**Kick-off memo: all-wheel-drive robotic lawn mower, high-cut version**

Owners of large, hilly gardens with tall-growing grass need a mower that works alone, without a boundary wire. We plan 30,000 a year.

**Work**
- Mow 3,500 m² in a 12-hour day, charging included.
- Cut at least 350 mm wide. The machine sets its own cutting height, covering at least 65 to 90 mm.
- Run 3 hours a charge on our 21.6 V battery system, at 85 W average draw.
- Climb 35° and stand there with the power off.
- Cross roots and edges 45 mm high, keeping all wheels on uneven ground.
- Turn without tearing the turf.

**Limits**
- At most 760 mm long, 570 mm wide and 340 mm high; 22 kg with battery.
- IPX6: owners will hose it down.

**Safety**
- EN 50636-2-107 applies. The blades stop when the mower is lifted or tipped. It has a stop control on top and a removable key.
- It slows for obstacles that it detects, and reacts when it touches one.

**Must fit**
- The existing dock gives 28 V at up to 6 A through two contacts, 36 mm apart and 150 mm above the lawn. Its infrared beacon is on the centre line, 175 mm up.
- The existing satellite reference station sends corrections by 433 MHz radio.

**Making**
We assemble in-house and mould plastics. Regular suppliers cover forging, extrusion, sheet metal, machining, all common castings, rubber, thermoforming, blow moulding, sintering, wire goods, coatings, motors and electronics.

---

## What the garden asks for

- **Area.** At 0.6 m/s and 400 mm, one charge covers 0.6 × 0.4 × 10,800 s = 2,590 m². Two charges, with about 2.5 hours at the dock between them, give 5,180 m²; 32% of that can go on overlap and turns.
- **Slope.** At 19.2 kg and 88 mm wheel radius, 35° needs 19.2 × 9.81 × sin 35° × 0.088 = 9.5 N m over four wheels. If the rear pair carries 85% (an estimate), each rear wheel needs 4.0 N m. The grass must give a grip of tan 35° = 0.70.
- **Energy.** 3 h × 85 W = 255 Wh.
- **Shock.** I take three times a quarter of the weight at one wheel: 141 N.

## Fitting the cut between the wheels

Wheels 176 mm across on a 440 mm wheelbase leave 264 mm between them. That gap, the turf and the rough ground settle the layout.

| Question | Chosen | Alternative | Why it loses |
|---|---|---|---|
| Cutter | Two discs side by side | One disc | A 350 mm disc comes within 45 mm of both axle lines and leaves little room for axle mounts and finger combs; two discs stay over 100 mm away |
| Turning | Front wheels with free rollers, steered by wheel speeds | Plain front tyres | In a 90° turn about the rear axle they scrub 440 × π/2 = 690 mm sideways |
| | | Steered front wheels | Need 68° of lock and two more drives |
| Drive | A motor in each wheel | Body motors with shafts or belts | The drive must cross a moving front axle through joints and seals |
| Uneven ground | Front axle rocks about one pivot | Rigid axles | One wheel hangs on twisted ground, and its grip is lost |
| Height | Lift the cutting deck | Raise the body | Battery, boards and shell must be lifted with the deck |

The battery stands ahead of the rear axle and the boards ahead of the lift. Camera and satellite antenna sit high, with a clear view.

## Wheels that pull, hold and slide sideways

Each motor gives 1.1 N m. One planetary stage of 81:19 makes 4.7 N m before losses; I rate the wheel at 4.5 N m, 9 peak, at 65 rpm. A spring-applied brake of 1.1 N m inside the stator holds 4.7 N m at the wheel without current, or 18.8 N m for four.

The wheel's middle lies between a 6002 and a 6001 bearing, 58.5 mm apart. The fixed 14 mm shaft has a 6.5 mm bore for the motor lead. A front wheel's outer row of rollers stands 70 mm from the arm's face, where 141 N bends the shaft to 141 × 70 / 256 = 39 MPa.

Each front wheel has two rows of eight rubber rollers, staggered by half a pitch so that one row covers the other's gaps. Rear wheels have lugged tyres.

## An axle that rocks and feels a lift

The front tube, 25 × 5 mm, rocks 8° each way, which moves a wheel 174 × sin 8° = 24 mm. At the pivot, holes leave a section modulus of about 980 mm³: with the load on the outer row, 141 × 192 / 980 = 28 MPa. Two sprung dampers steady it, and rubber pads end the travel.

The pivot's bushes slide in upright slots. The mower's weight keeps them up; when it is lifted, the axle sinks 4.5 mm and takes two magnets from their switches. Since the slots leave the bushes free vertically, wheel torque goes through long bores and tall flanges onto the block's cheeks. These faces run dry.

## Blades, deck and fingers

Each disc carries six free-swinging blades on a 75 mm pivot radius. At 3,000 rpm a blade of 2.5 g pulls 0.0025 × 314² × 0.08 = 20 N on its screw, and it folds back when it hits a stone. Fully swung out, the two sets pass 3.6 mm apart.

Combs ahead of and behind the discs reach down to 54 mm, below the lowest blade position of 56 mm. Their gaps are 7.8 mm at the root. Skirted guards close the sides.

A Tr10x2 screw lifts the deck from 56 to 102 mm and locks itself. The gearmotor's 0.15 N m becomes 0.15 × 44/26 = 0.25 N m at the screw, about 200 N of lift. At the highest cut, deck and springs need about 50 N. The deck can float up 8 mm over a bump. One post guides it through bushes spanning 64 mm; the other three have 1 mm of play, so four posts need not align exactly.

## Keeping the hose out

A silicone gasket seals chassis to side band under 16 screws. The shell laps over a tongue, with foam behind it. Rolling bellows seal the moving motor cups, and pleated boots the front axle.

## Pieces at 30,000 a year

This volume pays for moulds and dies; machining is kept mostly to shafts, seats and threads.

| Family | Material | Process | What it asks of the shape |
|---|---|---|---|
| Shell, visor, bumper face, wheel covers | ASA | Injection moulding | Draft; the shell's cross holes are drilled in a jig |
| Chassis, side band | PP-GF30 | Injection moulding | 3.4 mm walls, cored bosses |
| Guards | PP | Injection moulding | Skirt opens along the pull |
| Discs, omni rings, rear rims, bridge, bumper carrier | PA6-GF30 | Injection moulding | Ribs and coring |
| Lift gears, pivot bushes | Acetal | Injection moulding | Bush bores reamed |
| Arms, towers, hubs, cutter carrier | Aluminium A380 | Die casting | Seats or threads machined after casting |
| Hub shafts | Stainless 303 | Turning | Flat, slot and keyway milled |
| Axle tubes | Steel S235 | Sawn and drilled | Plain tube |
| Blades | Stainless 420 | Stamping | Hardened, then ground |
| Deck posts, blade screws | Stainless 304 | Cold heading | Round, stepped shapes |
| Rollers, tyres; bellows | NR; EPDM | Rubber moulding | Rollers cured on PA6 cores |

Bought: motors, reducers, brakes, bearings, dampers, lift screw, sensors, charger, cells and fasteners. The pack is 24 cells of 3.6 V and 3 Ah, six in series: 259 Wh.

## Leads that cross moving joints

Wheel leads leave through the hollow shafts and loop to sealed plugs in the band, so a wheel comes off without opening the body. Cutter leads have loops for the deck's stroke. Camera and bumper also unplug from outside.

On the drive board, stop switch, lift switches, key and lift motor have coded plugs: ribs let each into its own socket only. With shared plug types, lead length and routing alone would keep them apart, and a swap could disable a stop.

## Building and servicing

1. Gasket, bellows, posts and the deck with its motors and lift screw go into the chassis from above, then lift drive and bridge.
2. Axle block, side band, tubes, charger, boots and arms follow.
3. Battery and boards go in, then the fitted shell, with ten screws from below.
4. Wheels, camera, discs, guards and bumper go on last.

The lift bearings are pressed onto the screw by their inner rings outside the chassis, so the force does not pass through the balls. Blades change from below with one screw each.

## Check against the brief

| Target | Verdict |
|---|---|
| 760 × 570 × 340 mm | Met: 690 × 513 × 308 mm, over visor and guards |
| 22 kg | Met: 19.2 kg; summed pieces lean toward 19.8 |
| 350 mm cut | Met: 400 mm overall; a 6 mm strip between the discs is left to overlapping passes |
| 65 to 90 mm height | Met: 56 to 102 mm |
| 3,500 m² a day | Met by calculation; overlap to be tested |
| 3 h at 85 W | Not shown: 259 / 85 = 3.05 h holds only for new cells run flat. Ageing and the way back to the dock call for cells above 3 Ah; how far above has to be worked out, and the real draw tested |
| Climb 35° | Torque not shown: the slope alone takes 4.0 of 4.5 N m, or 4.2 at 19.8 kg, on an estimated load share. That share, rolling drag and the motors' heat between 4.5 and 9 N m have to be worked out; grip and lift sensing to be tested |
| Stand at 35° unpowered | Brakes met facing up or down the slope, 18.8 against 9.5 N m; grip to be tested. Missed across the slope: the front rollers run free, so rear tyres with half the weight need a grip of 0.70 / 0.5 = 1.4. The controller must therefore take steep ground straight up and down, and turn or park across only below 10°. There a rear tyre needs tan 10° / 0.5 = 0.35 sideways and tan 10° × 220 / (0.25 × 348) = 0.45 lengthwise, so that the nose doesn't swing downhill: 0.57 together, under the 0.70 of the climb. The steepest slope for parking across is to be tested. Whether the buyer can live with this rule is still to be asked; if not, the front rollers need a lock |
| 45 mm obstacles | Clearance between the wheels met: 53 mm under the blade screws at the lowest cut; climbing to be tested |
| Wheels on uneven ground | Met up to 2 × 174 × sin 8° = 48.4 mm of height between the two front wheels; 7° would give 42 mm, 3 mm too little with one of them on a 45 mm root, and another wheel could lift. The struts, 97 mm out and leaning 20°, move 2 × 97 × sin 8° × cos 20° = 25 mm, too much for a stroke of 24 mm, so the dampers have 28 mm. The boots' outer ends move 76 × sin 8° = 10.6 mm each way; how they bear it is to be tested |
| Turf, IPX6, EN 50636-2-107 | To be tested |
| Stop when lifted or tipped; stop control; key | Fitted: two lift switches, a tilt sensor, a stop button on top and a key switch in the tail; stopping times to be tested. Missed if only the tail is lifted: the front axle stays loaded, and a tilt sensor that allows 35° lets the rear wheels rise 440 × sin 35° = 252 mm. The rear axle needs lift switches too; the travel for them has to be worked out, and whether a 35° descent trips them, since a steep climb can already stop the discs |
| Slow for obstacles, react to touch | Camera, ultrasonic heads and bumper fitted; response to be tested |
| Dock and station | Contacts, beacon height and radio band met; charging the pack, full at 25.2 V, from 28 V is to be tested. Fed directly, 28 / 6 = 4.7 V a cell would be a fire risk, so a charger that stops at 25.2 V sits between contacts and pack. At 95% efficiency (an estimate) its 6 × 25.2 = 151 W cost 8 W of heat and draw 159 / 28 = 5.7 A. That is too near the dock's 6 A to rest on an estimate, so the charger needs an input limit, which isn't specified yet. It is screwed to the rear tube, which takes 4 W to each arm outside, 60 mm away, for 4 × 0.06 / (50 × 0.000314) = 15 K; its temperature at the dock is to be tested |

Weak spots that stay open:
- Nose-up beyond about 20°, only dry friction keeps the front axle from sinking. If it slips, the discs stop. Grease there would make this worse. Softer suspension springs alone can't keep the axle up at 35°: by the estimate above, the front then carries 15% of 19.2 kg, or 2.9 kg, which is less than the axle and its wheels weigh. Weight must move forward too; the sizes have to be worked out before release.
- The bumper moves 5 mm, but stopping from 0.6 m/s at 3 m/s² takes 60 mm. Camera and ultrasonic heads must slow the mower first, to less than √(2 × 3 × 0.005) = 0.17 m/s, since part of the travel passes before the switches act. For obstacles that they miss, the bumper needs more travel or the mower a lower speed.
- At friction 0.15 the deck jams on its guide post beyond a lever of 64 / (2 × 0.15) = 213 mm. A push under the middle of the far disc has 186 mm and can lift it, but only with about four times the load of deck and springs; one under that disc's outer edge has 270 mm and can jam it. The cure is a bush span well over 2 × 0.15 × 270 = 81 mm, or bushes with friction well below 64 / (2 × 270) = 0.12; close to these limits the deck still needs a very hard push.
The rear lift switches are not in the model that follows yet, and I hold its release for them.

design.py (build123d, millimetres) builds the pieces and their assembly, and ends with product, the parts list, where each made piece names the folder of its shop programs. Its other words: bodies: what moves as one, the first standing still; joins: how the copies of a body hold; joints: a tree, each at 0 in the pose drawn; holds_by: the pair that keeps a setting, or hand, or load; lifted: off the floor for this move; stops: copies that meet at the end of a range; loops: pins that close a linkage; couples: gears, screws, belts and cables; followers: pushed along until they touch; rolls: how it runs on the floor; springs: their two ends; cables: drawn only; order: each copy with the way it comes from, and how far; show: about six seconds of the product at work; along: threaded on before the wire is fixed; slings: cloth or cord fast to two bodies; yearly: how many are made in a year; spec: the ratings, loads, sizes and flows of such a product; drives: what moves each axis; tools: tool points with their payload; unit: two parts of one bought reducer or screw. Part 1 of 4:

FILE: design.py
"""All-wheel-drive robotic lawn mower, high-cut version. x is its left side, the nose points to -y."""
import math
from functools import cache

from build123d import *


# ---- Axles and wheels
FRONT_Y, REAR_Y, WHEEL_R = -225, 215, 88
ARM_DROP = 40
TUBE_Z = WHEEL_R + ARM_DROP
TUBE_D, TUBE_WALL, TUBE_HALF = 25, 5, 116
ROCK, AXLE_DROP = 8, 4.5  # degrees each way; how far the front axle sinks when the mower is lifted
HUB_X = 138  # the drum's flange; sizes along a wheel count outward from it
REAR_SPIN = 15
DRUM_R, DRUM_L, DRUM_BORE, FLANGE_R, FLANGE_T = 47.3, 66, 88, 55, 6
PLATE_SCREW_R, COVER_SCREW_R = 51.5, 34
PLATE_SPIGOT = (DRUM_BORE - 0.06, 4)
# The hub motor: stator on the shaft, brake inside it, rotor round it, then the reducer
STATOR_Z, STATOR_BORE, STATOR_WEB, AIR_GAP_R = (13, 31), 50, (18, 21), 37.5
MAGNET_Z, MAGNET_D, BELL_WEB, BELL_HUB = (12, 32), 82, (36.5, 39), (27, 24.6)  # the bell's hub: diameter, across the flats that turn the brake's disc
ROTOR_BEARING_Z, ROTOR_SEAT, SUN_SEAT = 25, 20.99, 19  # press fits of the 3801 bearing and the sun's knurled shank
BRAKE_END, BRAKE_DISC_Z = 35.5, (30, 33)
REDUCER_Z, REDUCER_SEAT, SUN_TEETH, RING_TEETH, WAVE_WASHER = (40, 52), 87, 19, 81, 0.6
SHAFT_KEYWAY = (38, 4, 3.5)  # from, width, floor over the axis
DRUM_KEY = (2.4, 4.2, 3)  # height, and width at the flange and at the end
INNER_BEARING_Z, OUTER_BEARING_Z, SEAL_Z = -5, 54, -10
INNER_SEAT, OUTER_SEAT = 31.98, 27.98  # press fits of the 6002 and the 6001 bearing
SHAFT_Z = (-34, 61.5)
SHAFT_SEAT, SHAFT_FLAT = 14, (-32, -18, 6)  # its bore in the arm; from, to, height over the axis
ROW_Z, HALF_W = (18, 54), 12
ROLLERS, ROLLER_R, ROLLER_L = 8, 17, 39
ROLLER_PITCH_R = WHEEL_R - ROLLER_R
ROLLER_PIN, ROLLER_CORE, OMNI_SCREW_R = (5, 50), (5.2, 10, ROLLER_L + 0.6), 53.5
RIM_R, TYRE_Z, LUGS = 73, (10, 70), 8
ARM_X = (76, 84, 104, 122)  # sleeve, web, shaft boss, outer face
STRUT_X, STRUT_LEAN = 97, 20
ARM_PAD, ARM_SCREW_X, SET_SCREW_X = 19, (STRUT_X - 7, STRUT_X + 7), (109, 117)
PIVOT_D, PIVOT_HOLE, PIVOT_L, TUBE_CHAMFER = 7.98, 8.02, 60, 1  # the 8 mm shoulder screw slides in, and a set screw locks it in the tube
PIVOT_BUSH, BUSH_Y, BUSH_MAGNET_Z, CHEEK_ROOF = (14, -15, 11), (12.55, 16.4, PIVOT_L / 2 - 0.1), 7.5, 2.5  # width, bottom, top; its thrust face, flange and end
BUSH_FLANGE, BUSH_CORNER, BUSH_BORE, LIFT_MAGNET_Z = (22, -21, PIVOT_BUSH[2] + CHEEK_ROOF), 5, 8.08, (0.3, 6.3)  # width, bottom, top; the magnet's ends, from the flange's back
BOOT_SEAT, TUBE_PLUG_X = (28.4, 4), 76  # the counterbore of each arm that squeezes the boot's sleeve on the tube
WHEEL_SOCKETS = [(0, -188, 130), (5, 246, 140)]  # the band's face, y, z
BLOCK_Z, BLOCK_SCREW, CHEEK_Y, CHEEK_DRAFT, PAD_X = 97, (32, 26), (16.6, 22.8), 1, 32
SADDLE_X, SADDLE_SCREW_Y, SADDLE_Z, SADDLE_T = 36, 23, TUBE_Z - 6, 5
CHARGER_SCREW_X, CHARGER_TOP = 22, 38  # between the saddles; its top counts from the rear tube's axis
TOWER_AT, SPRING_SEAT, SPRING_TOP = (STRUT_X, -226, 194), -42.5, 23
TOWER_SCREW_V = (-30, 40)
DAMPER_TOP, DAMPER_END, DAMPER_EYE, DAMPER_STEM, STRUT_LUG_X = 16.5, -27, -52, 7, 112  # along the strut: upper ball, end of the cylinder, lower eye; length of the M4 stem

# ---- Body
WALL, DRAFT = 2.8, 0.8
FLOOR_Z, SEAM_Z, DECK_Z, CHASSIS_WALL = 88, 101, 124, 3.4
# The shell's skirt laps over a tongue on the band, and a foam seal lies behind it. Heights count from the rim, insets from its outline
SEAL_GAP, SKIRT, TONGUE_TOP, SEAL_LAND, SEAL_W, SEAL_H = 3, -2.3, -0.5, 3, 3.4, 4.7  # the seal is squeezed by 1.2
REBATE, TONGUE, JOINT_Z, JOINT_DRAFT = (1.9, 4.9), (2.3, 4.1), 195, 0.55
ARCH_RIBS = (100, 125, 150, 175, 200)  # under the arches over the rear wheels
# The shell's rim from nose to tail: x, y, z, corner radius, lean of the side that follows, rise of the corner's edge
RIM = [(0, -333, 148, 120, 14, 60), (44, -328, 149, 16, 12, 60), (72, -160, 180, 30, 34, 66), (237, -82, 161, 34, 33, 60),
       (229, 92, 193, 60, 33, 50), (220, 147, 202, 6, 40, 50), (72, 214, 238, 30, 25, 40), (40, 309, 244, 10, 15, 28)]
RIM_LIP, CROWN_BLEND, POD_BLEND = 3, 12, 8
# The shell's crown: heights at these x, for each y
CROWN_X = (0, 30, 52, 70, 100, 140, 180, 220, 260)
CROWN = {-360: (141, 139, 134, 127, 119, 113, 107, 101, 96), -320: (165, 163, 159, 152, 143, 135, 128, 120, 110),
         -280: (186, 185, 180, 172, 162, 154, 146, 136, 124), -240: (205, 204, 199, 190, 178, 170, 162, 150, 136),
         -200: (220, 219, 215, 205, 191, 182, 174, 162, 146), -160: (233, 232, 229, 218, 201, 193, 184, 172, 154),
         -120: (243, 243, 240, 225, 212, 203, 195, 183, 164), -80: (251, 251, 249, 238, 226, 215, 204, 191, 172),
         -40: (259, 259, 256, 250, 240, 226, 213, 198, 178), 0: (268, 267, 263, 258, 249, 236, 220, 203, 182),
         40: (273, 272, 269, 264, 255, 242, 226, 206, 184), 80: (275, 274, 272, 268, 259, 247, 231, 212, 190),
         120: (275, 274, 271, 267, 260, 249, 236, 219, 198), 160: (273, 272, 269, 265, 259, 250, 238, 222, 202),
         200: (270, 269, 266, 262, 256, 247, 236, 221, 202), 240: (266, 265, 262, 258, 252, 243, 232, 218, 200),
         280: (261, 260, 257, 253, 247, 238, 228, 214, 196), 320: (255, 254, 251, 247, 241, 232, 222, 208, 190)}
# The side band in plan at BAND_Z: it follows the rim, and is waisted for the rear wheels
BAND_Z, BAND_WALL = 180, 3.4
BAND = [(43, -327, 15), (71, -159, 30), (236, -81, 33), (228, 97, 8), (78, 147, 20), (70, 213, 40), (39, 305, 10)]
BAND_SCREWS = [(31, -300), (51, -182), (120, -118), (219, -62), (190, 94), (82, 129), (58, 176), (27, 282)]
PILLARS = [(185, -45, 190), (185, 65, 206), (42, -160, 210), (22, 252, 243), (22, -280, 163)]  # x, y, top
GRIP = [(-50, 147, 8), (-44, 109, 5), (88, 109, 6), (85, 180, 9)]  # y, z, corner radius
GUARD = [(216, -146, 0), (245, -108, 26), (246, -80, 80), (231, 140, 0)]
GUARD_SIDE = [(-139, 86, 2), (-134, 91, 2), (-126, 118, 3), (-104, 119, 3), (-98, 101, 3), (97, 101, 3), (105, 114, 3), (130, 114, 3), (132, 86, 2), (122, 55, 10), (-130, 55, 18)]
GUARD_FLARE = [(54, 10.3), (57.2, 10.25), (62, 8.3), (72, 5), (84, 3.8), (87, 3.5), (90, 0.6), (121, 0)]  # z, outward
GUARD_SCREWS = [(203, -78), (215, -36), (212, 58)]
NOSE_SENSOR, SIDE_SENSOR, SIDE_SENSOR_TURN, SENSOR_TILT = (0, -174, 237), (108, -41, 247), 68, 8
STOP_Y, STOP_FLOOR, STOP_TRAVEL, STOP_H = 135, 272, 2.5, 13
STOP_PIN_X, STOP_PIN, STOP_BOSS_Z, STOP_PLUNGER = 22, 35, 4.2, 8
STOP = [(17, -33, 4), (44, 5, 4), (31, 27, 4)]
KEY_Z, KEYS = 275, [(-44, 80), (-16, 68), (0, 68), (16, 68), (44, 80)]
KEYPAD = [(26, 57, 6), (33, 68, 5), (50, 64, 11), (61, 80, 12), (48, 96, 12), (30, 86, 6), (22, 79, 6)]
KEY_SCREWS, KEY_BOARD_Z, KEY_HOLE, KEY_FILM = [(-30, 72), (30, 72)], 266.3, 12, 0.2
RAIN_Y, RAIN_X, RAIN_Z = 23, 5, 271.5
CONTACT_X, CONTACT_Z, CONTACT_NECK, DOCK_EYE_Z, SAFETY_KEY_Z = 18, 150, (5, 3.6), 175, 200  # the square neck: across, long
ANTENNA_Y, ANTENNA_Z, ANTENNA_SCREW_X = 212, 251, 31
BREATHER_Y, SOCKET_HOLE, PLUG_HOLE, CAMERA_SOCKET = -168, 12, 9, (-100, 251)
HARNESS_X, HARNESS_FORKS = 162, (45, -25)

# ---- Camera
FOOT_AT, FOOT_SLOPE = (0, -143, 239), 11
FOOT = [(24, 8, 4), (30, -3, 4), (47, -3, 7), (51, 101, 7)]
FOOT_SCREWS = [(37, -136, 247), (41, -55, 263)]  # x, y, top of the boss
NECK, NECK_TOP = [(27, -134, 5), (25, -80, 8)], 268
HEAD_Y = (-133, -82)
HEAD = [(26, 268, 30), (54, 275, 6), (58, 286, 12), (56, 295, 4), (24, 300, 60)]
HEAD_SCREW_X, HEAD_SCREW_Y, LENS_X, LENS_Z, MODULE_SCREW_X = 13, -112, 43, 285, 24

# ---- Bumper
BUMPER_Y, BUMPER_Z, BUMPER_TRAVEL = (-381, -347, -339), 133, 5  # face, joint, back
BUMPER_BACK = [(206, -23, 9), (206, 23, 9)]
BUMPER_FRONT = [(189.5, -19.3, 6), (189.5, 15, 6)]
BUMPER_POST_X, BUMPER_POST_Y, BUMPER_SCREWS, BUMPER_HALL_X = 45, -362, (90, -90, 170, -170), 22
MOUNT_Y, MOUNT_T, MOUNT_SCREWS = -327, 4.5, [(14, -303), (14, -264)]
MOUNT_FOOT, MOUNT_END, MOUNT_DRAFT = 29, -257, 0.55  # half its width; it slides between two rails under the chassis
BUMPER_POCKET, BUMPER_HALL_Y = 5, -330
BUMPER_END = (195, 127)

# ---- Cutting deck; its heights count from the blades
CUT_H, CUT_RANGE, FLOAT = 70, (56, 102), 8
DISC_X, DISC_Y, DISC_R, BLADES, BLADE_R = 101.5, 10, 84, 6, 75  # swung out furthest, the two discs' blades pass 3.6 apart
BLADE, BLADE_HOLE, BLADE_BEVEL = (36, 18, 0.6), 5, 20
DISC_TOP, HUB_SCREW_R, HUB_TOP, SPINDLE_D, SPINDLE_SQUARE = 8.5, 13, 21, 10, 7
CUP_Z, CUP_R, CARRIER_Z, MOTOR_SCREW_R = 24, 34.5, 86, 22
CARRIER = [(36, -18, 10), (66, -72, 11), (92, -68, 11), (143, -22, 30), (143, 22, 30), (92, 68, 11), (66, 72, 11), (36, 18, 10)]
WELL_R, RING_SCREW_R = 104.5, 57
COMB_Z, COMB_PITCH, COMB_TINE = 54, 11, (3.2, 13)  # tines ahead of the discs and behind them: they pass grass, but no finger
FRONT_TINES, REAR_TINES = 13, 18  # on each side; the front row ends where the wheels shield the discs
POST, POST_Z, POST_TOP, BRIDGE_Z = (76, 57), 131, 223, 216
GUIDE, GUIDE_RISE = 2, 30  # the one post that guides the deck stands this much higher than the three that only carry springs
RADIO_ANTENNA, RADIO_ANTENNA_X = (12.6, 80, 1), 80.6  # on the bridge's ends
LIFT_SEAT = 25.4  # each 608 bearing lies in a rubber sleeve, 26 across
GEAR_MODULE, GEAR_TEETH, PINION_TEETH, GEAR_Z, LEAD = 1, 44, 26, 128, 2
PINION_Y = DISC_Y + GEAR_MODULE * (GEAR_TEETH + PINION_TEETH) / 2
GEARMOTOR_Y, LIFT_PLATE_Z, LIFT_SCREWS = PINION_Y + 7, 137, [(-26, 46), (26, 46), (0, 78)]
HOME_AT, HOME_POST = (28, 0), 10  # at full height the magnet is 9 under its switch

# ---- Battery and boards
CELL_PITCH, CELL_COLUMNS, CELL_ROWS = 19.8, 6, 4
BATTERY_Y, BATTERY_Z, BATTERY_H, BATTERY_BOX = 138, 133, 84, (64.3, 44.5)
BATTERY_EARS = [(16, -50.5), (16, 50.5)]
DRIVE_BOARD, MAIN_BOARD, BOARD_Y, BOARD_Z, BOARD_HOLE, SPACER = (176, 76), (136, 76), -105, 134, (62, 32), 24
POWER_PLUG, WHEEL_PLUG, CUTTER_PLUG, SAFETY_PLUG, LIFT_PLUG, LINK_PLUG, AXLE_PLUG = (0, 24), (77.3, 25), (76, 0), (79, 13), (36, 33.5), (22, -33), (34, -33)
MAIN_PLUGS = {"link": LINK_PLUG, "camera": (-10, -33), "nose sensor": (5, -33), "left bumper": (40, -33), "right bumper": (-40, -33), "keys": (0, 33), "rain": (-15, 33), "encoder": (17, 33),
              "home": (29, 33), "left lamp": (39, 33), "right lamp": (-39, 33), "left sensor": (50, 33), "right sensor": (-50, 33), "antenna": (55, 2),
              "dock": (-27, 33), "battery": (-58, 0), "radio": (-26, -13), "wifi": (-36, 12)}
FUSE_AT, FUSE_PEG = (13.5, 21.2), 2.4  # the holder of the ATO fuse, and its locating peg
KEY_BOARD = (108, 30)

PITCH = {3: 0.5, 4: 0.7, 5: 0.8}
PILOT = {2.9: 2.3, 4.2: 3.3}  # pilot holes of the thread-forming screws
X, Y, Z = Vector(1, 0, 0), Vector(0, 1, 0), Vector(0, 0, 1)
SIDES = (1, -1)
FACING_REAR = Plane(origin=(0, 0, 0), x_dir=(-1, 0, 0), z_dir=(0, 1, 0))  # across, up, y
FACING_LEFT = Plane.YZ  # y, up, x


# ---- Drafting aids
def tan(degrees):
    return math.tan(math.radians(degrees))


def polar(r, degrees):
    return r * math.cos(math.radians(degrees)), r * math.sin(math.radians(degrees))


def circle_of(r, count, start=0):
    return [polar(r, start + 360 * k / count) for k in range(count)]


def both(half):
    """A half outline, from front to rear on the +x side, and its mirror image."""
    return [*half, *((-p[0], *p[1:]) for p in reversed(half) if p[0])]


def pairs(points):
    return [(s * p[0], *p[1:]) for p in points for s in SIDES]


def rect(w, h, r=0, x=0, y=0):
    return [(x + i * w / 2, y + j * h / 2, r) for i, j in ((1, -1), (1, 1), (-1, 1), (-1, -1))]


def shrunk(points, insets):
    """The corners of an anticlockwise outline after each side has moved inward."""
    out = []
    for k, p in enumerate(points):
        a, b = (p - points[k - 1]), (points[(k + 1) % len(points)] - p)
        m, n = Vector(-a.Y, a.X).normalized(), Vector(-b.Y, b.X).normalized()
        det = m.X * n.Y - m.Y * n.X
        out.append(p + Vector(insets[k - 1] * n.Y - insets[k] * m.Y, insets[k] * m.X - insets[k - 1] * n.X) / det)
    return out


def outline(corners, z=0, inset=0):
    """An anticlockwise outline through corners (x, y, radius), moved inward by inset."""
    points = shrunk([Vector(c[0], c[1], z) for c in corners], [inset] * len(corners))
    arcs = []
    for k, (p, c) in enumerate(zip(points, corners)):
        a, b = (points[k - 1] - p).normalized(), (points[(k + 1) % len(points)] - p).normalized()
        r = max(c[2] - math.copysign(1, b.cross(a).Z) * inset, 0.3) if len(c) > 2 and c[2] else 0
        half = math.radians(a.get_angle(b)) / 2
        arcs.append((p + a * (r / math.tan(half)), p + (a + b).normalized() * (r / math.sin(half) - r), p + b * (r / math.tan(half)), r))
    edges = []
    for k, (start, middle, end, r) in enumerate(arcs):
        if r:
            edges.append(Edge.make_three_point_arc(start, middle, end))
        edges.append(Edge.make_line(end, arcs[(k + 1) % len(arcs)][0]))
    return Wire(edges)


def stack(corners, levels, on=Plane.XY):
    """A solid through the outline at each (height, inset)."""
    return Solid.make_loft([on * outline(corners, z, inset) for z, inset in levels], ruled=True)


def slab(corners, z0, z1, draft=1, inset=0, on=Plane.XY):
    """The outline at z0, drawn to z1 with draft."""
    return stack(corners, [(z0, inset), (z1, inset + abs(z1 - z0) * tan(draft))], on)


def boss(x, y, z0, z1, d, draft=1, on=Plane.XY):
    """A round boss or core pin, d across at z0, with draft toward z1."""
    base, h = Plane(on.from_local_coords((x, y, z0)), x_dir=on.x_dir, z_dir=on.z_dir * math.copysign(1, z1 - z0)), abs(z1 - z0)
    return Solid.make_cone(d / 2, d / 2 - h * tan(draft), h, base) if draft else Solid.make_cylinder(d / 2, h, base)


def rod(x, y, z0, z1, d, on=Plane.XY):
    return boss(x, y, z0, z1, d, 0, on)


def pilot(x, y, z0, z1, screw, on=Plane.XY):
    """The cored hole for a thread-forming screw, from its mouth at z0."""
    return boss(x, y, z0, z1, PILOT[screw] + 0.15, 0.55, on)


def drilled(at, way, d, depth):
    """A blind hole with the drill's point."""
    return Plane(Vector(at), z_dir=way) * turned([(0, -1), (d / 2, -1), (d / 2, depth), (0, depth + 0.3 * d)])


def tapped(at, way, d, length):
    """A blind tapped hole: the thread at its major diameter, then the rest of the core hole."""
    core, depth = (d - PITCH[d]) / 2, length + 2 * PITCH[d]
    return Plane(Vector(at), z_dir=way) * turned([(0, -1), (d / 2, -1), (d / 2, length), (core, length), (core, depth), (0, depth + 0.6 * core)])


def rib(a, b, z0, z1, t, draft=0.6, on=Plane.XY):
    """A rib from a to b, t thick at z0."""
    a, b = Vector(*a), Vector(*b)
    n = Z.cross(b - a).normalized() * (t / 2)
    return slab([(p.X, p.Y) for p in (a - n, b - n, b + n, a + n)], z0, z1, draft, on=on)


def turned(profile, angle=360):
    """A profile of (radius, z) revolved about z."""
    return Solid.revolve(Face(Wire.make_polygon([(r, 0, z) for r, z in profile])), angle, Axis.Z)


def tube(bore, outside, z0, z1):
    return turned([(bore / 2, z0), (outside / 2, z0), (outside / 2, z1), (bore / 2, z1)])


def block(x0, x1, y0, y1, z0, z1, on=Plane.XY):
    return on * Solid.make_box(x1 - x0, y1 - y0, z1 - z0, Plane((x0, y0, z0)))


def join(*solids):
    add(list(solids))


def cut(*solids):
    add(list(solids), mode=Mode.SUBTRACT)


def keep(solid):
    add(solid, mode=Mode.INTERSECT)


def around(solid, count, start=0):
    return [solid.rotate(Axis.Z, start + 360 * k / count) for k in range(count)]


def mirrored(part):
    with BuildPart() as other:
        join(part.mirror(Plane.YZ))
    return other.part


# ---- The skin
RIM_POINTS = [Vector(p[0], p[1], p[2] + RIM_LIP) for p in both(RIM)]
RIM_LEANS = [p[4] for p in RIM] + [p[4] for p in RIM[-2::-1]]


def rim_normal(k):
    """The outward normal of the shell's side k."""
    along = RIM_POINTS[(k + 1) % len(RIM_POINTS)] - RIM_POINTS[k]
    inward = Vector(-along.Y, along.X).normalized()
    return along.cross(Z + inward * tan(RIM_LEANS[k])).normalized()


def side_wall(k):
    """The thickness of the shell's side k."""
    along = RIM_POINTS[k + 1] - RIM_POINTS[k]
    return WALL / math.cos(math.radians(RIM_LEANS[k])) * rim_normal(k).dot(Vector(along.Y, -along.X).normalized())


def rim_reach(k):
    """How far the round corner k reaches along its sides."""
    a, b = RIM_POINTS[k] - RIM_POINTS[k - 1], RIM_POINTS[(k + 1) % len(RIM_POINTS)] - RIM_POINTS[k]
    return both(RIM)[k][3] * tan(Vector(a.X, a.Y).get_angle(Vector(b.X, b.Y)) / 2)


def rim_corners(points, share=1):
    return [(p + (points[k - 1] - p).normalized() * rim_reach(k) * share, p, p + (points[(k + 1) % len(points)] - p).normalized() * rim_reach(k) * share) for k, p in enumerate(points)]


def rim_ring(points, share=1):
    corners = rim_corners(points, share)
    return Wire([e for k, c in enumerate(corners) for e in (Edge.make_bezier(*c), Edge.make_line(c[2], corners[(k + 1) % len(corners)][0]))])


@cache
def shell_sides(wall=0):
    """The shell's leaning sides, from under the rim to over the crown."""
    insets = [wall / math.cos(math.radians(a)) for a in RIM_LEANS]
    ways = [rim_normal(k - 1).cross(rim_normal(k)) for k in range(len(RIM_POINTS))]
    low = shrunk(RIM_POINTS, insets)
    high = shrunk([p + w * (r[5] / w.Z) for p, w, r in zip(RIM_POINTS, ways, both(RIM))], insets)
    level = lambda points, z, inset: [Vector(p.X, p.Y, z) for p in shrunk(points, [inset] * len(points))]
    return Solid.make_loft([rim_ring(level(low, 120, -2)), rim_ring(low), rim_ring(high, 0.8), rim_ring(level(high, 310, 1.5), 0.8)], ruled=True)


@cache
def crown(wall=0):
    """All that lies under the shell's crown."""
    xs, sections = [*(-x for x in CROWN_X[:0:-1]), *CROWN_X], []
    for y, row in CROWN.items():
        top = [Vector(x, y, z - wall * 1.08) for x, z in zip(xs, [*row[:0:-1], *row])]
        base = [top[-1], Vector(xs[-1], y, 60), Vector(xs[0], y, 60), top[0]]
        sections.append(Wire([Edge.make_spline(top, parameters=xs), *(Edge.make_line(a, b) for a, b in zip(base, base[1:]))]))
    return Solid.make_loft(sections)


@cache
def under_rim(lift=0):
    """All that lies under the shell's rim, which is the parting of shell and band."""
    side = lambda p: Vector(-400, p.Y, p.Z - RIM_LIP + lift)
    corners = [[side(p) for p in c] for c in rim_corners(RIM_POINTS)[2:7]]
    nose, tail = side(RIM_POINTS[1]), side(RIM_POINTS[7])
    nose, tail = nose + (nose - corners[0][1]) * 0.7, tail + (tail - corners[-1][1])
    ends = [nose, *(p for c in corners for p in (c[0], c[2])), tail]
    base = [tail, Vector(-400, tail.Y, 0), Vector(-400, nose.Y, 0), nose]
    edges = [*(Edge.make_bezier(*c) for c in corners), *(Edge.make_line(a, b) for a, b in [*zip(ends[::2], ends[1::2]), *zip(base, base[1:])])]
    return Solid.extrude(Face(Wire(edges)), X * 800)


def rim_z(y):
    a, b = next((a, b) for a, b in zip(RIM, RIM[1:]) if a[1] <= y <= b[1])
    return a[2] + (b[2] - a[2]) * (y - a[1]) / (b[1] - a[1])


def joint_plan(inset, z0=130, z1=300):
    """The joint of shell and band seen from above: it follows the rim, and runs straight across the nose as the band does."""
    return slab([(x, y, r) for x, y, _, r, *_ in both(RIM[1:])], z0, z1, JOINT_DRAFT, inset + (z0 - JOINT_Z) * tan(JOINT_DRAFT))


def sensor_plane(at, turn):
    """z looks out of an ultrasonic head, y is up."""
    across = Vector(*polar(1, turn))
    return Plane(at, x_dir=across, z_dir=(across.cross(Z) + Z * tan(SENSOR_TILT)).normalized())


SENSORS = [sensor_plane(NOSE_SENSOR, 0), *(sensor_plane((s * SIDE_SENSOR[0], *SIDE_SENSOR[1:]), s * SIDE_SENSOR_TURN) for s in SIDES)]
FOOT_PLANE = Plane(FOOT_AT, x_dir=X, z_dir=(0, -tan(FOOT_SLOPE), 1))
TOWER_PLANE = Plane(TOWER_AT, x_dir=X, z_dir=(0, -tan(STRUT_LEAN), 1))
NOSE_SIDE = Plane(RIM_POINTS[1], z_dir=rim_normal(1))
LENS_PLANE = Plane(RIM_POINTS[4], x_dir=RIM_POINTS[5] - RIM_POINTS[4], z_dir=rim_normal(4))
LENS, LAMP_AT = [(2, 1, 1.5), (52, 1, 1.5), (43, 24, 1.5), (5, 23, 1.5)], (26, 11)


def on_nose_side(v):
    """Where the tower's screw at v along its bracket passes the nose's outer face."""
    p = TOWER_PLANE.from_local_coords((0, v, -5.2))
    return p - X * ((p - NOSE_SIDE.origin).dot(NOSE_SIDE.z_dir) / NOSE_SIDE.z_dir.X)


def flipped(v, s):
    return Vector(s * v.X, v.Y, v.Z)


def sensor_pod(plane, wall, length):
    """The fairing over an ultrasonic head: an arch that widens and sinks into the crown behind it."""
    sections = []
    for back, top, half, flare in ((wall, 13.2, 13.2, 7), (length * 0.22, 15, 16, 20), (length * 0.6, 13, 18, 30), (length, 0, 18, 30)):
        top, half = top - wall, half - wall
        side = [(half + flare, -30), (half + flare * 0.16, top - 17), (half * 0.72, top - 4.2)]
        arch = [Vector(x, y, -back) for x, y in (*((-x, y) for x, y in side), (0, top), *side[::-1])]
        sections.append(plane * Wire([Edge.make_spline(arch, parameters=[0, 2.8, 4.4, 5.4, 6.4, 8, 10.8]), Edge.make_line(arch[-1], arch[0])]))
    return Solid.make_loft(sections)


def sensor_scoop(plane, wall):
    """The hollow that keeps a sensor's beam clear of the crown."""
    with BuildPart() as scoop:
        with BuildSketch(Plane.XZ):
            Ellipse(19 + wall, 42 + wall)
            split(bisect_by=Plane.YZ)
        revolve(axis=Axis.Z)
    return plane * Pos(0, -8.5, 38) * Rot(24, 0, 0) * Rot(0, 0, 90) * scoop.part


def upright(corners, plane):
    """An outline on a plane that slopes along y, as seen from above."""
    return [(c[0], plane.from_local_coords((0, c[1], 0)).Y, c[2]) for c in corners]


def below(plane, height=0):
    return block(-250, 250, -250, 250, -90, height, plane)


@cache
def shell_body(wall=0):
    """The shell's outer shape, or with a wall the room inside it."""
    with BuildPart() as body:
        join(shell_sides(wall))
        keep(crown(wall))
        top = lambda: body.faces().filter_by(lambda face: face.center().Z > 180).sort_by(SortBy.AREA)[-1]
        fillet(top().outer_wire().edges(), CROWN_BLEND - wall)
        join(*(sensor_pod(p, wall, length) for p, length in zip(SENSORS, (40, 52, 52))))
        if not wall:
            fillet([wire.edges().sort_by(SortBy.LENGTH)[-1] for wire in top().inner_wires()], POD_BLEND)
        cut(*(sensor_scoop(p, wall) for p in SENSORS[1:]), boss(0, 0, -wall, 14, 23.2 + 2 * wall, 3, SENSORS[0]))
        # seats of the camera foot, the keypad and the rain electrodes
        foot = upright(both(FOOT), FOOT_PLANE)
        join(slab(foot, 225, 270, 1, wall - 1.2) & below(FOOT_PLANE, -wall))
        join(slab(both(KEYPAD), 255, KEY_Z - wall, 1, wall - 1))
        cut(slab(both(KEYPAD), KEY_Z - wall, 290, -1, -0.3 - wall))
        join(slab(rect(22, 12, 4, 0, RAIN_Y), 260, RAIN_Z - wall, 1, wall))
        cut(slab(rect(22, 12, 4, 0, RAIN_Y), RAIN_Z - wall, 290, -1, 0.6 - wall))
        # the stop button's seat, which drains to both sides
        join(Pos(0, STOP_Y) * slab(both(STOP), 260, STOP_FLOOR - wall, 1, wall - 2))
        cut(Pos(0, STOP_Y) * slab(both(STOP), STOP_FLOOR - wall, 290, -2, -0.8 - wall))
    return body.part


@cache
def shell_moulding():
    with BuildPart() as inside:  # bosses
        for x, y, top in pairs(PILLARS):
            join(boss(x, y, top, 285, 8.4, -0.6) - pilot(x, y, top, 286, 4.2))
        for x, y, top in pairs(FOOT_SCREWS):
            join(boss(x, y, top - 16.5, 285, 9.5, -0.6))
        for x, y in KEY_SCREWS:
            join(boss(x, y, KEY_BOARD_Z, 285, 6.5, -0.6))
        for s in SIDES:
            join(boss(s * STOP_PIN_X, STOP_Y, STOP_FLOOR + STOP_BOSS_Z - STOP_PIN, STOP_FLOOR, 9.4, -1.2))
            join(boss(s * ANTENNA_SCREW_X, ANTENNA_Y, ANTENNA_Z, 285, 6.5, -0.6) - pilot(s * ANTENNA_SCREW_X, ANTENNA_Y, ANTENNA_Z, ANTENNA_Z + 13, 2.9))
    with BuildPart() as shell:
        join(shell_body())
        cut((shell_body(WALL) & joint_plan(REBATE[1])) - inside.part, under_rim(SKIRT))
        cut(joint_plan(REBATE[0]) & under_rim(SEAL_LAND))
        cut(*(rod(x, y, 280, top - 14.5, 5) for x, y, top in pairs(FOOT_SCREWS)))
        cut(*(pilot(x, y, KEY_BOARD_Z - 1, KEY_Z - 1.5, 2.9) for x, y in KEY_SCREWS))
        cut(rod(0, CAMERA_SOCKET[0], 280, 230, SOCKET_HOLE), *(rod(x, y, KEY_Z - 5, KEY_Z + 1, KEY_HOLE) for x, y in KEYS))
        cut(*(rod(s * RAIN_X, RAIN_Y, RAIN_Z - 6, RAIN_Z + 1, 2.9) for s in SIDES))
        cut(rod(0, STOP_Y, STOP_FLOOR - 5, STOP_FLOOR + 1, 12.2))
        for s in SIDES:  # the guide pins' O-ring seats and cored bores
            cut(rod(s * STOP_PIN_X, STOP_Y, STOP_FLOOR - 2, STOP_FLOOR + 1, 7.5), boss(s * STOP_PIN_X, STOP_Y, STOP_FLOOR, STOP_FLOOR - STOP_PIN, 5.1, 0.6))
    return shell.part


def shell_holes():
    """Mouth, way, diameter and depth of the holes that lie across the shell's pull, and of the stop button's guides."""
    holes = [(p.origin, -p.z_dir, 19) for p in SENSORS]
    holes += [(flipped(on_nose_side(v), s), -flipped(NOSE_SIDE.z_dir, s), 4.5) for s in SIDES for v in TOWER_SCREW_V]
    holes += [(flipped(LENS_PLANE.from_local_coords(LAMP_AT), s), -flipped(LENS_PLANE.z_dir, s), 5.1) for s in SIDES]
    return [*((*hole, 4.5) for hole in holes), *((Vector(s * STOP_PIN_X, STOP_Y, STOP_FLOOR - 2), -Z, 5.3, STOP_PIN - 4) for s in SIDES)]


def make_shell():
    with BuildPart() as shell:
        join(shell_moulding())
        cut(*(drilled(*hole) for hole in shell_holes()))
    return shell.part


def band_plan(z0, z1, inset=0):
    return slab(both(BAND), z0, z1, -DRAFT, inset + (BAND_Z - z0) * tan(DRAFT))


def band_plane(k):
    """The band's outer face k, with its origin at the height of the floor: x along it, y up it, z outward."""
    a, b = (Vector(*both(BAND)[i][:2], BAND_Z) for i in (k, k + 1))
    out = (b - a).cross(Z).normalized()
    return Plane(a - (Z + out * tan(DRAFT)) * BAND_Z, x_dir=b - a, z_dir=out - Z * tan(DRAFT))


def on_band(k, y, z):
    """A plane on the band's face k, about the point at y and z."""
    face = band_plane(k)
    return Plane(Vector(0, y, z) + X * ((face.origin - Vector(0, y, z)).dot(face.z_dir) / face.z_dir.X), x_dir=face.x_dir, z_dir=face.z_dir)


GRIP_PLANE, BOOT_PLANE, TAIL_PLANE = on_band(2, 0, 0), on_band(0, FRONT_Y, TUBE_Z), band_plane(6).shift_origin(band_plane(6).from_local_coords((BAND[-1][0], 0)))


def band_side_cores():
    """What the slide on the +x side forms: the windows for grip, front axle and rear axle."""
    return [slab(GRIP, 221, 330, -2, on=FACING_LEFT), slab(rect(34, 45, 8, FRONT_Y, TUBE_Z), 48, 330, -2, on=FACING_LEFT), boss(REAR_Y, TUBE_Z, 56, 330, 29, -2, FACING_LEFT)]


def band_tail_cores():
    """Square holes of the charge contacts, and seats of the docking receiver and the safety key."""
    squares = [slab(rect(CONTACT_NECK[0] + 0.2, CONTACT_NECK[0] + 0.2, 0, s * CONTACT_X, CONTACT_Z), 296, 380, 0, on=FACING_REAR) for s in SIDES]
    return [*squares, *(rod(0, z, 296, 380, d, FACING_REAR) for z, d in ((DOCK_EYE_Z, SOCKET_HOLE), (SAFETY_KEY_Z, 16.5)))]


def band_nose_core():
    """The seat of the bumper's socket."""
    return rod(0, BUMPER_Z, -320, -400, SOCKET_HOLE, FACING_REAR)


def rim_plan(inset, z0=170, z1=260):
    """The rim seen from above."""
    return slab([(x, y, r) for x, y, _, r, *_ in both(RIM)], z0, z1, -DRAFT, inset)


def arch_rib(x):
    """A gusset from the band's waist out to the edge of the arch."""
    along = lambda a, b: a[1] + (b[1] - a[1]) * (x - a[0]) / (b[0] - a[0])
    wall, edge = along(*BAND[3:5]) - 1.5, along(*RIM[5:7]) - 6
    side = slab([(wall, rim_z(wall) - 28), (edge, rim_z(edge) - 8), (edge, 250), (wall, 250)], x - 5, x + 5, 0, on=FACING_LEFT)
    return rib((x, wall - 2), (x, edge + 2), rim_z(edge), rim_z(wall) - 30, 3, 0.55) & side


def ear(x, y):
    """The pad of a band screw, and two gussets that tie it to the wall."""
    p = Vector(x, y, SEAM_Z)
    face = min((band_plane(k) for k in range(len(BAND) - 1)), key=lambda f: (abs((p - f.origin).dot(f.z_dir)) + 100 * ((p - f.origin).dot(f.x_dir) < 0)))
    seat, wall = Plane(p, x_dir=face.x_dir.cross(Z), z_dir=Z), (face.origin - p).dot(face.z_dir) - BAND_WALL
    side = slab([(-3, 2), (wall + 6, 2), (wall + 6, 17), (wall, 17), (-3, 4)], -10, 10, 0, on=Plane.XZ)
    pad = slab([(-8, -9.5, 4), (wall + 6, -9.5, 0), (wall + 6, 9.5, 0), (-8, 9.5, 4)], 0, BAND_WALL)
    return (seat * pad.fuse(*(rib((-4, j * 7), (wall + 8, j * 7), 1, 19, 2.4) & side for j in SIDES))) & band_plan(SEAM_Z - 1, SEAM_Z + 20, 1.5)


WHEEL_SOCKET_PLANES = [Plane(flipped(p.origin, s), z_dir=flipped(p.z_dir, s)) for p in (on_band(*place) for place in WHEEL_SOCKETS) for s in SIDES]


@cache
def side_band_moulding():
    with BuildPart() as band:
        join(band_plan(SEAM_Z, 260))
        # arches over the rear wheels
        join((rim_plan(2) & block(-300, 300, RIM[4][1] - 4, 400, 0, 300)) - under_rim(-SEAL_GAP - BAND_WALL))
        join(*(r for x in ARCH_RIBS for r in (arch_rib(x), arch_rib(x).mirror(Plane.YZ))))
        keep(under_rim(-SEAL_GAP))
        cut(band_plan(SEAM_Z + BAND_WALL, 270, BAND_WALL))
        join(((joint_plan(TONGUE[0]) - joint_plan(TONGUE[1], 125, 305)) & under_rim(TONGUE_TOP)) - under_rim(-SEAL_GAP - 1))
        # the flange that presses the gasket, with a ribbed ear for each screw
        cut(band_plan(SEAM_Z - 1, SEAM_Z + 4, 9))
        join(*(twin for pad in (ear(x, y) for x, y in BAND_SCREWS) for twin in (pad, pad.mirror(Plane.YZ))))
        cut(*(rod(x, y, SEAM_Z - 1, SEAM_Z + 4, 4.6) for x, y in pairs(BAND_SCREWS)))
        cut(*band_side_cores(), *(c.mirror(Plane.YZ) for c in band_side_cores()), *band_tail_cores(), band_nose_core())
    return band.part


def make_side_band():
    with BuildPart() as band:
        join(side_band_moulding())
        cut(*(drilled(p.origin, -p.z_dir, SOCKET_HOLE, BAND_WALL + 1) for p in WHEEL_SOCKET_PLANES))
    return band.part


def make_shell_seal():  # drawn at its free height
    with BuildPart() as seal:
        join(joint_plan(REBATE[0] + 0.1))
        cut(joint_plan(REBATE[0] + 0.1 + SEAL_W, 125, 305), under_rim(SEAL_LAND - SEAL_H))
        keep(under_rim(SEAL_LAND))
    return seal.part


@cache
def make_grip_left():
    """A tray, in the band's plane: a deep hollow for the fingers over a bar."""
    bar = lambda grow: stack([(-70, 100, 0), (110, 100, 0), (110, 146, 0), (-70, 137, 0)], [(-40, grow - 4), (-9, grow), (-5.5 - grow, grow + 2), (-4 - grow, grow + 6)])
    with BuildPart() as grip:
        join(slab(GRIP, -BAND_WALL, -0.3, 1, 0.5), slab(GRIP, -BAND_WALL, -BAND_WALL - 2, 1, -3), slab(GRIP, -BAND_WALL - 2, -24, 2, 0.5) - bar(2))
        cut(slab(GRIP, 1, -22, 2, 2.3) - bar(0))
    return grip.part


def make_grip_right():
    return mirrored(make_grip_left())


def guard_body(inset, levels=GUARD_FLARE):
    return stack([*GUARD, (150, GUARD[-1][1], 0), (150, GUARD[0][1] - 4, 0)], [(z, inset - out) for z, out in levels])


@cache
def make_guard_left():
    flange = [(196, -92, 5), (232, -112, 0), (252, -90, 0), (240, 96, 0), (205, 80, 5), (208, -20, 20)]
    with BuildPart() as guard:
        join(guard_body(0))
        cut(guard_body(3, [(53, 10.5), *GUARD_FLARE[1:5], (FLOOR_Z - 2.9, 3)]), guard_body(3.6, [(FLOOR_Z, 0), (122, 0.6)]))
        cut(guard_body(3.6, [(FLOOR_Z - 4, 0.1), (FLOOR_Z + 1, 0)]) - slab(flange, FLOOR_Z - 5, FLOOR_Z + 2))
        keep(slab(GUARD_SIDE[::-1], 180, 280, 0, on=FACING_LEFT))
        cut(*(rod(x, y, FLOOR_Z - 4, FLOOR_Z + 1, 4.6) for x, y in GUARD_SCREWS))
    return guard.part


def make_guard_right():
    return mirrored(make_guard_left())


@cache
def make_lens_left():
    with BuildPart() as lens:
        join(slab(LENS, 0, 2, 10))
        cut(*(rib((x, 4), (x + 1, 20), 2.1, 1.5, 1.6, 40) for x in range(8, 42, 4)))  # prisms
    return lens.part


def make_lens_right():
    return mirrored(make_lens_left())


def make_stop_cap():
    """z = 0 is its seat on the shell."""
    roof = STOP_H - 2
    with BuildPart() as cap:
        join(stack(both(STOP), [(STOP_TRAVEL, 0.2), (STOP_H - 8, 0.3), (STOP_H - 7.7, 0.9), (STOP_H - 6.5, 1), (STOP_H - 0.5, 5.9), (STOP_H, 7)]))
        cut(stack(both(STOP), [(STOP_TRAVEL - 1, 2.2), (roof - 5.8, 2.4), (roof, 7.4)]))
        for s in SIDES:  # bosses of the guide pins' inserts
            join(boss(s * STOP_PIN_X, 0, roof + 0.5, STOP_BOSS_Z, 9.2, 1))
            cut(boss(s * STOP_PIN_X, 0, STOP_BOSS_Z, roof, 5.03, 0.55))
        join(rib((-12, 0), (12, 0), roof + 0.5, STOP_PLUNGER, 1.3), rib((0, -22), (0, 17), roof + 0.5, STOP_PLUNGER, 1.3))  # press the switch
    return cap.part


def make_keypad():
    with BuildPart() as film:
        with BuildSketch():
            add(Face(outline(both(KEYPAD))))
        extrude(amount=KEY_FILM)
    return film.part


def make_sensor_collar():
    with BuildPart() as collar:
        join(turned([(7.5, 3), (10, 3), (11.3, 1.8), (11.3, 0), (9.7, 0), (9.7, -WALL - 0.2), (10.2, -WALL - 0.4), (9.2, -5.5), (7.5, -5.5)]))
    return collar.part


RAIN_ELECTRODE = [(0, -9), (1.2, -9), (1.5, -8.5), (1.5, 0), (2.4, 0), (2.4, 1), (1.8, 1.6), (0, 1.6)]
CHARGE_CONTACT = [(0, -16), (1.6, -16), (2, -15.6), (2, -CONTACT_NECK[1]), (3.3, -CONTACT_NECK[1]), (3.3, 0), (6, 0), (6, 1.4), (5.4, 2), (0, 2)]  # M4, neck, head


def make_rain_electrode():
    with BuildPart() as pin:
        join(turned(RAIN_ELECTRODE))
    return pin.part

def make_charge_contact():
    with BuildPart() as contact:
        join(turned(CHARGE_CONTACT))
        cut(*around(block(CONTACT_NECK[0] / 2, 4, -4, 4, -CONTACT_NECK[1] - 1, 0), 4))
    return contact.part


# ---- Camera
HEAD_SEAT = Plane((0, HEAD_Y[0], NECK_TOP), x_dir=X, z_dir=(0, -tan(1.5), 1))


def make_camera_foot():
    with BuildPart() as foot:
        join(slab(upright(both(FOOT), FOOT_PLANE), 230, 275, 1.5) & below(FOOT_PLANE, 2.2))
        join(slab(both(NECK), 236, 275, 4) & below(HEAD_SEAT))
        for s in SIDES:  # cooling fins
            for x in (31, 35.5, 40, 44.5):
                nose = -127 + (x - 31) * 0.3
                ramp = Plane(FOOT_PLANE.from_local_coords((0, nose - FOOT_AT[1], 4)), x_dir=X, z_dir=Z - Y)
                join(rib((s * x, nose), (s * x, -64), 236, 275, 3.2, 1.5) & below(FOOT_PLANE, 13.5 - (x - 31) * 0.5) & below(ramp))
            cut(slab(rect(19, 2, 0, s * 38.5, -80), 275, 250, 2, -0.6) - below(FOOT_PLANE, 5))  # the break across them
        join(*(boss(x, y, top, 236, 10.5, -1.5) for x, y, top in pairs(FOOT_SCREWS)))
        cut(below(FOOT_PLANE), slab(both(NECK), 230, NECK_TOP - 2.5, 4, 2))
        cut(*(boss(x, y, top + 1, 230, 5.3, 1.5) for x, y, top in pairs(FOOT_SCREWS)))
        cut(boss(0, CAMERA_SOCKET[0], 260, 275, 13.5, 2), *(boss(s * HEAD_SCREW_X, HEAD_SCREW_Y, 260, 275, 4.1, 2) for s in SIDES))
    return foot.part


@cache
def camera_housing_casting():
    front, back = HEAD_Y
    with BuildPart() as housing:
        join(stack(both(HEAD), [(front, 0), (back - 8, (back - 8 - front) * tan(1.5)), (back, 3.4)], FACING_REAR))
        room = stack(both(HEAD), [(front - 1, 2), (back - 9, 3.3), (back - 2.2, 5)], FACING_REAR)
        # pads for the foot's screws and posts for the stereo module
        pads = [slab(rect(8, 9, 2, s * HEAD_SCREW_X, NECK_TOP + 1.8), front + 5, back, -1.5, on=FACING_REAR) for s in SIDES]
        posts = [boss(s * MODULE_SCREW_X, LENS_Z, front + 18, back, 6, -1.5, FACING_REAR) for s in SIDES]
        cut(room.cut(*pads, *posts), slab(both(HEAD), front - 1, front + 2, 1.5, 1.2, FACING_REAR))
        cut(*camera_vents(), *(v.mirror(Plane.YZ) for v in camera_vents()))
        cut(*(slab(rect(2.2, 12, 1, x, LENS_Z), back + 0.1, back - 1, 3, on=FACING_REAR) for x in range(-15, 16, 5)))
    return housing.part


def on_head_seat(x, y):
    return HEAD_SEAT.from_local_coords((x, y - HEAD_Y[0], 0))


def camera_housing_threads():
    """Mouth, way and length of the M3 threads; the foot's two go through their pads."""
    return [*((on_head_seat(s * HEAD_SCREW_X, HEAD_SCREW_Y), Z, 7.5) for s in SIDES), *((Vector(s * MODULE_SCREW_X, HEAD_Y[0] + 18, LENS_Z), Y, 7) for s in SIDES)]


def camera_vents():
    """What the slide on the +x side forms."""
    floor = slab(both(HEAD), *HEAD_Y, 1.5, 0.7, FACING_REAR)
    return [slab(rect(11, 5, 1, y, 289.5), 50, 110, -2, on=FACING_LEFT) - floor for y in (-118, -105)]


def make_camera_housing():
    with BuildPart() as housing:
        join(camera_housing_casting())
        cut(*(tapped(at, way, 3, length) for at, way, length in camera_housing_threads()), drilled(on_head_seat(0, CAMERA_SOCKET[0]), Z, PLUG_HOLE, 4))
    return housing.part


def make_camera_window():
    front = HEAD_Y[0]
    with BuildPart() as window:
        join(slab(both(HEAD), front + 2, front, 2, 1.35, FACING_REAR))
        cut(*(boss(s * LENS_X, LENS_Z, front - 0.1, front + 0.6, 16, 30, FACING_REAR) for s in SIDES))
        cut(slab(rect(27, 11, 5, 0, LENS_Z - 1), front - 0.1, front + 0.6, 30, on=FACING_REAR))
        join(slab(both([(17, NECK_TOP + 1.9, 0), (12.5, NECK_TOP + 6, 1.5)]), front + 0.2, front - 0.6, 10, on=FACING_REAR))  # the chin
    return window.part


VISOR = [(61, -136, 3), (64, -96, 5), (52, -79, 4), (24, -78, 2), (18, -86, 2)]


def visor_roof(drop):
    """All that lies under the visor's top: wings that fall to each side of a raised middle."""
    rows = [(-150, 302.6, 29, 302.2), (-136, 303.2, 27, 302.4), (-92, 307.5, 19, 304), (-66, 305, 16, 301)]
    section = lambda y, top, half, wing: Wire.make_polygon([(x, y, z - drop) for x, z in both([(90, 270), (90, wing - 12), (58, wing - 4.6), (half + 7, wing), (half, top)])])
    return Solid.make_loft([section(*row) for row in rows], ruled=True)


def make_visor():
    with BuildPart() as visor:
        join(slab(both(VISOR), 290, 310, 0.55, 0.1))
        keep(visor_roof(0))
        ribs = [rib((x, -128), (x, -94), 306, 295, 1.5) for x in (-14, 0, 14)]  # bonded to the housing
        top = Plane((0, HEAD_Y[0], HEAD[-1][1]), x_dir=X, z_dir=(0, tan(1.5), 1))
        cut(visor_roof(1.8).cut(*(r - below(top) for r in ribs)))
    return visor.part


# ---- Bumper; its outlines are across and up from its middle
BUMPER_PLANE = Plane((0, 0, BUMPER_Z), x_dir=(-1, 0, 0), z_dir=Y)


def bumper_body(wall, back):
    middle = [(205.5, -22.5, 9), (205.5, 22.5, 9)]
    sections = [outline(both(BUMPER_BACK), back, wall), outline(both(middle), BUMPER_Y[1] - 6, wall), outline(both(BUMPER_FRONT), BUMPER_Y[0] + wall, wall * 0.6)]
    with BuildPart() as body:
        join(Solid.make_loft([BUMPER_PLANE * s for s in sections], ruled=True))
        fillet(body.faces().sort_by(Axis.Y)[0].edges(), 4.5 - wall)
    return body.part


def bumper_notch(grow=0):
    return slab([(112, -365, 4), (133, -338, 0), (-133, -338, 0), (-112, -365, 4)], BUMPER_Z + 12, BUMPER_Z + 30, 0, -grow)


def make_bumper_face():
    with BuildPart() as face:
        join(bumper_body(0, BUMPER_Y[1]))
        cut(bumper_body(2.5, BUMPER_Y[1] + 1), bumper_notch())
        for x in BUMPER_SCREWS:  # posts
            join(boss(x, 0, BUMPER_POST_Y, BUMPER_Y[0] + 1, 7.6, -0.6, BUMPER_PLANE))
            cut(pilot(x, 0, BUMPER_POST_Y, BUMPER_Y[0] + 2.5, 4.2, BUMPER_PLANE))
    return face.part


def bumper_vents():
    """The row of shallow pockets along the carrier's top, and the slot in the middle of its tongue."""
    row = [slab(rect(17, 3.6, 0.8, x, BUMPER_Y[1] + 4), BUMPER_Z + 21.6, BUMPER_Z + 70, -0.6) for x in range(-114, 115, 19)]
    return [*row, slab(rect(4, 7, 1.2, 0, BUMPER_Y[1] - 13), BUMPER_Z + 20, BUMPER_Z + 70, -0.6)]


def make_bumper_carrier():
    _, joint, back = BUMPER_Y
    with BuildPart() as carrier:
        join(slab(both(BUMPER_BACK), joint, back, 1, 0, BUMPER_PLANE))
        cut(slab(both(BUMPER_BACK), joint - 1, back - 2.5, 1, 3, BUMPER_PLANE))
        # the tongue that shows in the face's notch
        tongue = Solid.extrude(Face(Wire.make_polygon([(-140, y, BUMPER_Z + z) for y, z in ((back - 2, 18.65), (back - 2, 21.5), (joint + 1, 21.5), (joint, 22.3), (joint - 6, 22), (-366, 20.1), (-366, 18.9))][::-1])), X * 280)
        join(tongue & bumper_notch(-0.4))
        for s in SIDES:  # guide sleeves, slotted so that a corner can give way alone; spring pockets, magnet cups and holes
            join(boss(s * BUMPER_POST_X, 0, back - 1, BUMPER_POST_Y, 16.6, 2, BUMPER_PLANE), boss(s * BUMPER_HALL_X, 0, back - 1, back - 4, 8, 1, BUMPER_PLANE))
            cut(slab(rect(9.6, 8.2, 4, s * BUMPER_POST_X), BUMPER_POST_Y, back, -0.55, on=BUMPER_PLANE), boss(s * BUMPER_POST_X, 0, back - BUMPER_POCKET, back + 1, 12.6, -1, BUMPER_PLANE))
            cut(rod(s * BUMPER_HALL_X, 0, back - 2, back + 1, 4.1, BUMPER_PLANE))
            cut(slab(rect(8, 14, 2, s * BUMPER_END[0], BUMPER_END[1] - BUMPER_Z), back - 3, back + 1, 0, on=BUMPER_PLANE))
        for x in BUMPER_SCREWS:  # wells of the face's screws
            join(boss(x, 0, back - 1, BUMPER_POST_Y, 14, 1, BUMPER_PLANE))
            cut(boss(x, 0, BUMPER_POST_Y + 2.5, back + 1, 9, -1, BUMPER_PLANE), rod(x, 0, BUMPER_POST_Y - 1, back, 4.6, BUMPER_PLANE))
        cut(*bumper_vents())
    return carrier.part


def make_bumper_end():
    """Five soft fins; z points to the rear from the carrier's back."""
    with BuildPart() as end:
        join(slab(rect(20, 26, 2), 0, 2.5))
        for k in range(5):
            join(Solid.make_loft([outline(rect(19.6, 3, 1, 0, (k - 2) * 5.6), 2), outline(rect(7, 2.2, 0.8, 10, (k - 2) * 5.6), 24)], ruled=True))
        join(stack(rect(8, 14, 2), [(0, 0), (-2.6, 0), (-2.7, -0.5), (-5.5, 0.6)]))  # barbed plug
        cut(slab(rect(4, 10, 1), -6, 0))
    return end.part


def mount_taper(y):
    return (y - MOUNT_Y) * tan(MOUNT_DRAFT)


def mount_foot():
    """The part of the bumper's mount that lies under the chassis' nose."""
    return stack(rect(2 * MOUNT_FOOT, MOUNT_T, 0, 0, FLOOR_Z - MOUNT_T / 2), [(MOUNT_Y, 0), (MOUNT_END, mount_taper(MOUNT_END))], FACING_REAR)


def mount_holes():
    """What the slide from below forms."""
    return [rod(x, y, FLOOR_Z - 60, FLOOR_Z + 1, 4.6) for x, y in pairs(MOUNT_SCREWS)]


def make_bumper_mount():
    front, low = MOUNT_Y - MOUNT_T, FLOOR_Z - MOUNT_T
    with BuildPart() as mount:
        join(slab([(32, low, 2), (60, 118, 6), (60, 144, 5), (-60, 144, 5), (-60, 118, 6), (-32, low, 2)], MOUNT_Y, front, 1, on=FACING_REAR))
        join(mount_foot())
        for s in SIDES:
            join(boss(s * BUMPER_POST_X, 0, front, BUMPER_POST_Y, 8.4, 0.55, BUMPER_PLANE))
            cut(pilot(s * BUMPER_POST_X, 0, BUMPER_POST_Y, BUMPER_POST_Y + 16.5, 4.2, BUMPER_PLANE), boss(s * BUMPER_POST_X, 0, MOUNT_Y + 1, BUMPER_POST_Y + 19, 4.4, 1, BUMPER_PLANE))
            join(rib((s * 55, -9), (s * 55, 9), front, BUMPER_Y[2] + BUMPER_TRAVEL, 2.4, on=BUMPER_PLANE))
            cut(slab(rect(8.3, 8.3, 0, s * BUMPER_HALL_X), BUMPER_HALL_Y, front - 1, -1, on=BUMPER_PLANE))
        cut(rod(0, 0, front - 1, MOUNT_Y, PLUG_HOLE, BUMPER_PLANE), boss(0, 0, MOUNT_Y - 1.6, MOUNT_Y + 1, 17, -2, BUMPER_PLANE), *mount_holes())
    return mount.part


# ---- Front suspension
TOWER_FOOT, TOWER_PLATE = Plane(TOWER_PLANE.location.inverse() * NOSE_SIDE.location), 8.5


@cache
def tower_casting():
    """In the bracket's plane: a triangular plate with a window, and a cup for the spring."""
    side = lambda v: on_nose_side(v).X - STRUT_X
    plan = [(side(-48) - 6, -52, 0), (19, -14, 19), (18, 16, 17), (side(58) - 6, 63, 0)]
    with BuildPart() as tower:
        join(slab(plan, -TOWER_PLATE, 0, 2))
        cut(slab([(side(-33) + 11, -33, 1.5), (-15, -26, 2), (-21, -16, 2), (side(-16) + 11, -16, 1.5)], -9, -2.5, 3))
        cut(slab([(side(-38) + 4, -40, 0.6), (-2, -20.5, 1), (-16, -15, 3), (side(-18) + 4, -17, 1)], 0.1, -0.8, 10))
        cut(slab([(side(30) + 4, 33, 1), (-12, 17, 3), (3, 21, 0.6), (side(50) + 4, 51, 0.6)], 0.1, -0.8, 10))
        cut(slab([(side(-13) + 5, -13, 2), (-21.5, -11, 2), (-20, 13, 3), (side(28) + 5, 28, 2)], 1, -9, 3))
        join(turned([(0, -20), (15.3, -20), (16, -TOWER_PLATE), (17.5, -TOWER_PLATE), (17.2, 0), (16, 23), (15.2, 25.2), (13, 26), (0, 26)]))
        join(stack(rect(13, 23, 4), [(25, 0), (36, 1.2), (37.8, 1.7), (38.7, 2.6), (39, 3.6)]))
        cut(stack(rect(17, 26.4, 5), [(26.5, 0), (25.4, 0.5)]) - stack(rect(13, 23, 4), [(25, -0.2), (27, 0.2)]))  # the groove round the cap
        cut(turned([(0, -21), (13.9, -21), (12.6, SPRING_TOP), (0, SPRING_TOP)]), boss(0, 0, SPRING_TOP - 1, SPRING_TOP + 8, 3.2, 2.5))
        cut(*(slab(rect(7.4, 3.8, 1.2, 0, j * 6.4), SPRING_TOP - 1, 35, 3) for j in SIDES))  # coring beside the damper's thread
        cut(below(TOWER_FOOT))
    return tower.part


def tower_holes():
    """Mouth, way and length of the M4 threads: two in its foot, and the damper's."""
    way = TOWER_PLANE.to_local_coords(TOWER_PLANE.origin + NOSE_SIDE.z_dir)
    return [*((TOWER_PLANE.to_local_coords(on_nose_side(v)), way, 6.3) for v in TOWER_SCREW_V), (Vector(0, 0, SPRING_TOP), Z, DAMPER_STEM + 1.5)]


@cache
def make_tower_left():
    with BuildPart() as tower:
        join(tower_casting())
        cut(*(tapped(at, way, 4, length) for at, way, length in tower_holes()))
    return tower.part


def make_tower_right():
    return mirrored(make_tower_left())


STRUT_EYE = TOWER_PLANE.from_local_coords((0, 0, DAMPER_EYE))


def coil(outside, wire, length):
    with BuildPart() as spring:
        with BuildSketch():
            Circle(outside / 2)
            Circle(outside / 2 - wire, mode=Mode.SUBTRACT)
        extrude(amount=length)
    return spring.part


# outside diameter, wire, fitted length, free length, active coils
SUSPENSION_SPRING = (23, 1.5, SPRING_TOP - SPRING_SEAT, 81, 8)
FLOAT_SPRING = (16.8, 1, POST_TOP - CUT_H - CARRIER_Z - 3, 84, 18)
BUMPER_SPRING = (12, 0.9, MOUNT_Y - MOUNT_T - BUMPER_Y[2] + BUMPER_POCKET, 20, 3.5)
STOP_SPRING = (11.5, 0.7, STOP_H - 3, 19, 3.5)


def make_suspension_spring():
    return coil(*SUSPENSION_SPRING[:3])


def make_float_spring():
    return coil(*FLOAT_SPRING[:3])


def make_bumper_spring():
    return coil(*BUMPER_SPRING[:3])


def make_stop_spring():
    return coil(*STOP_SPRING[:3])
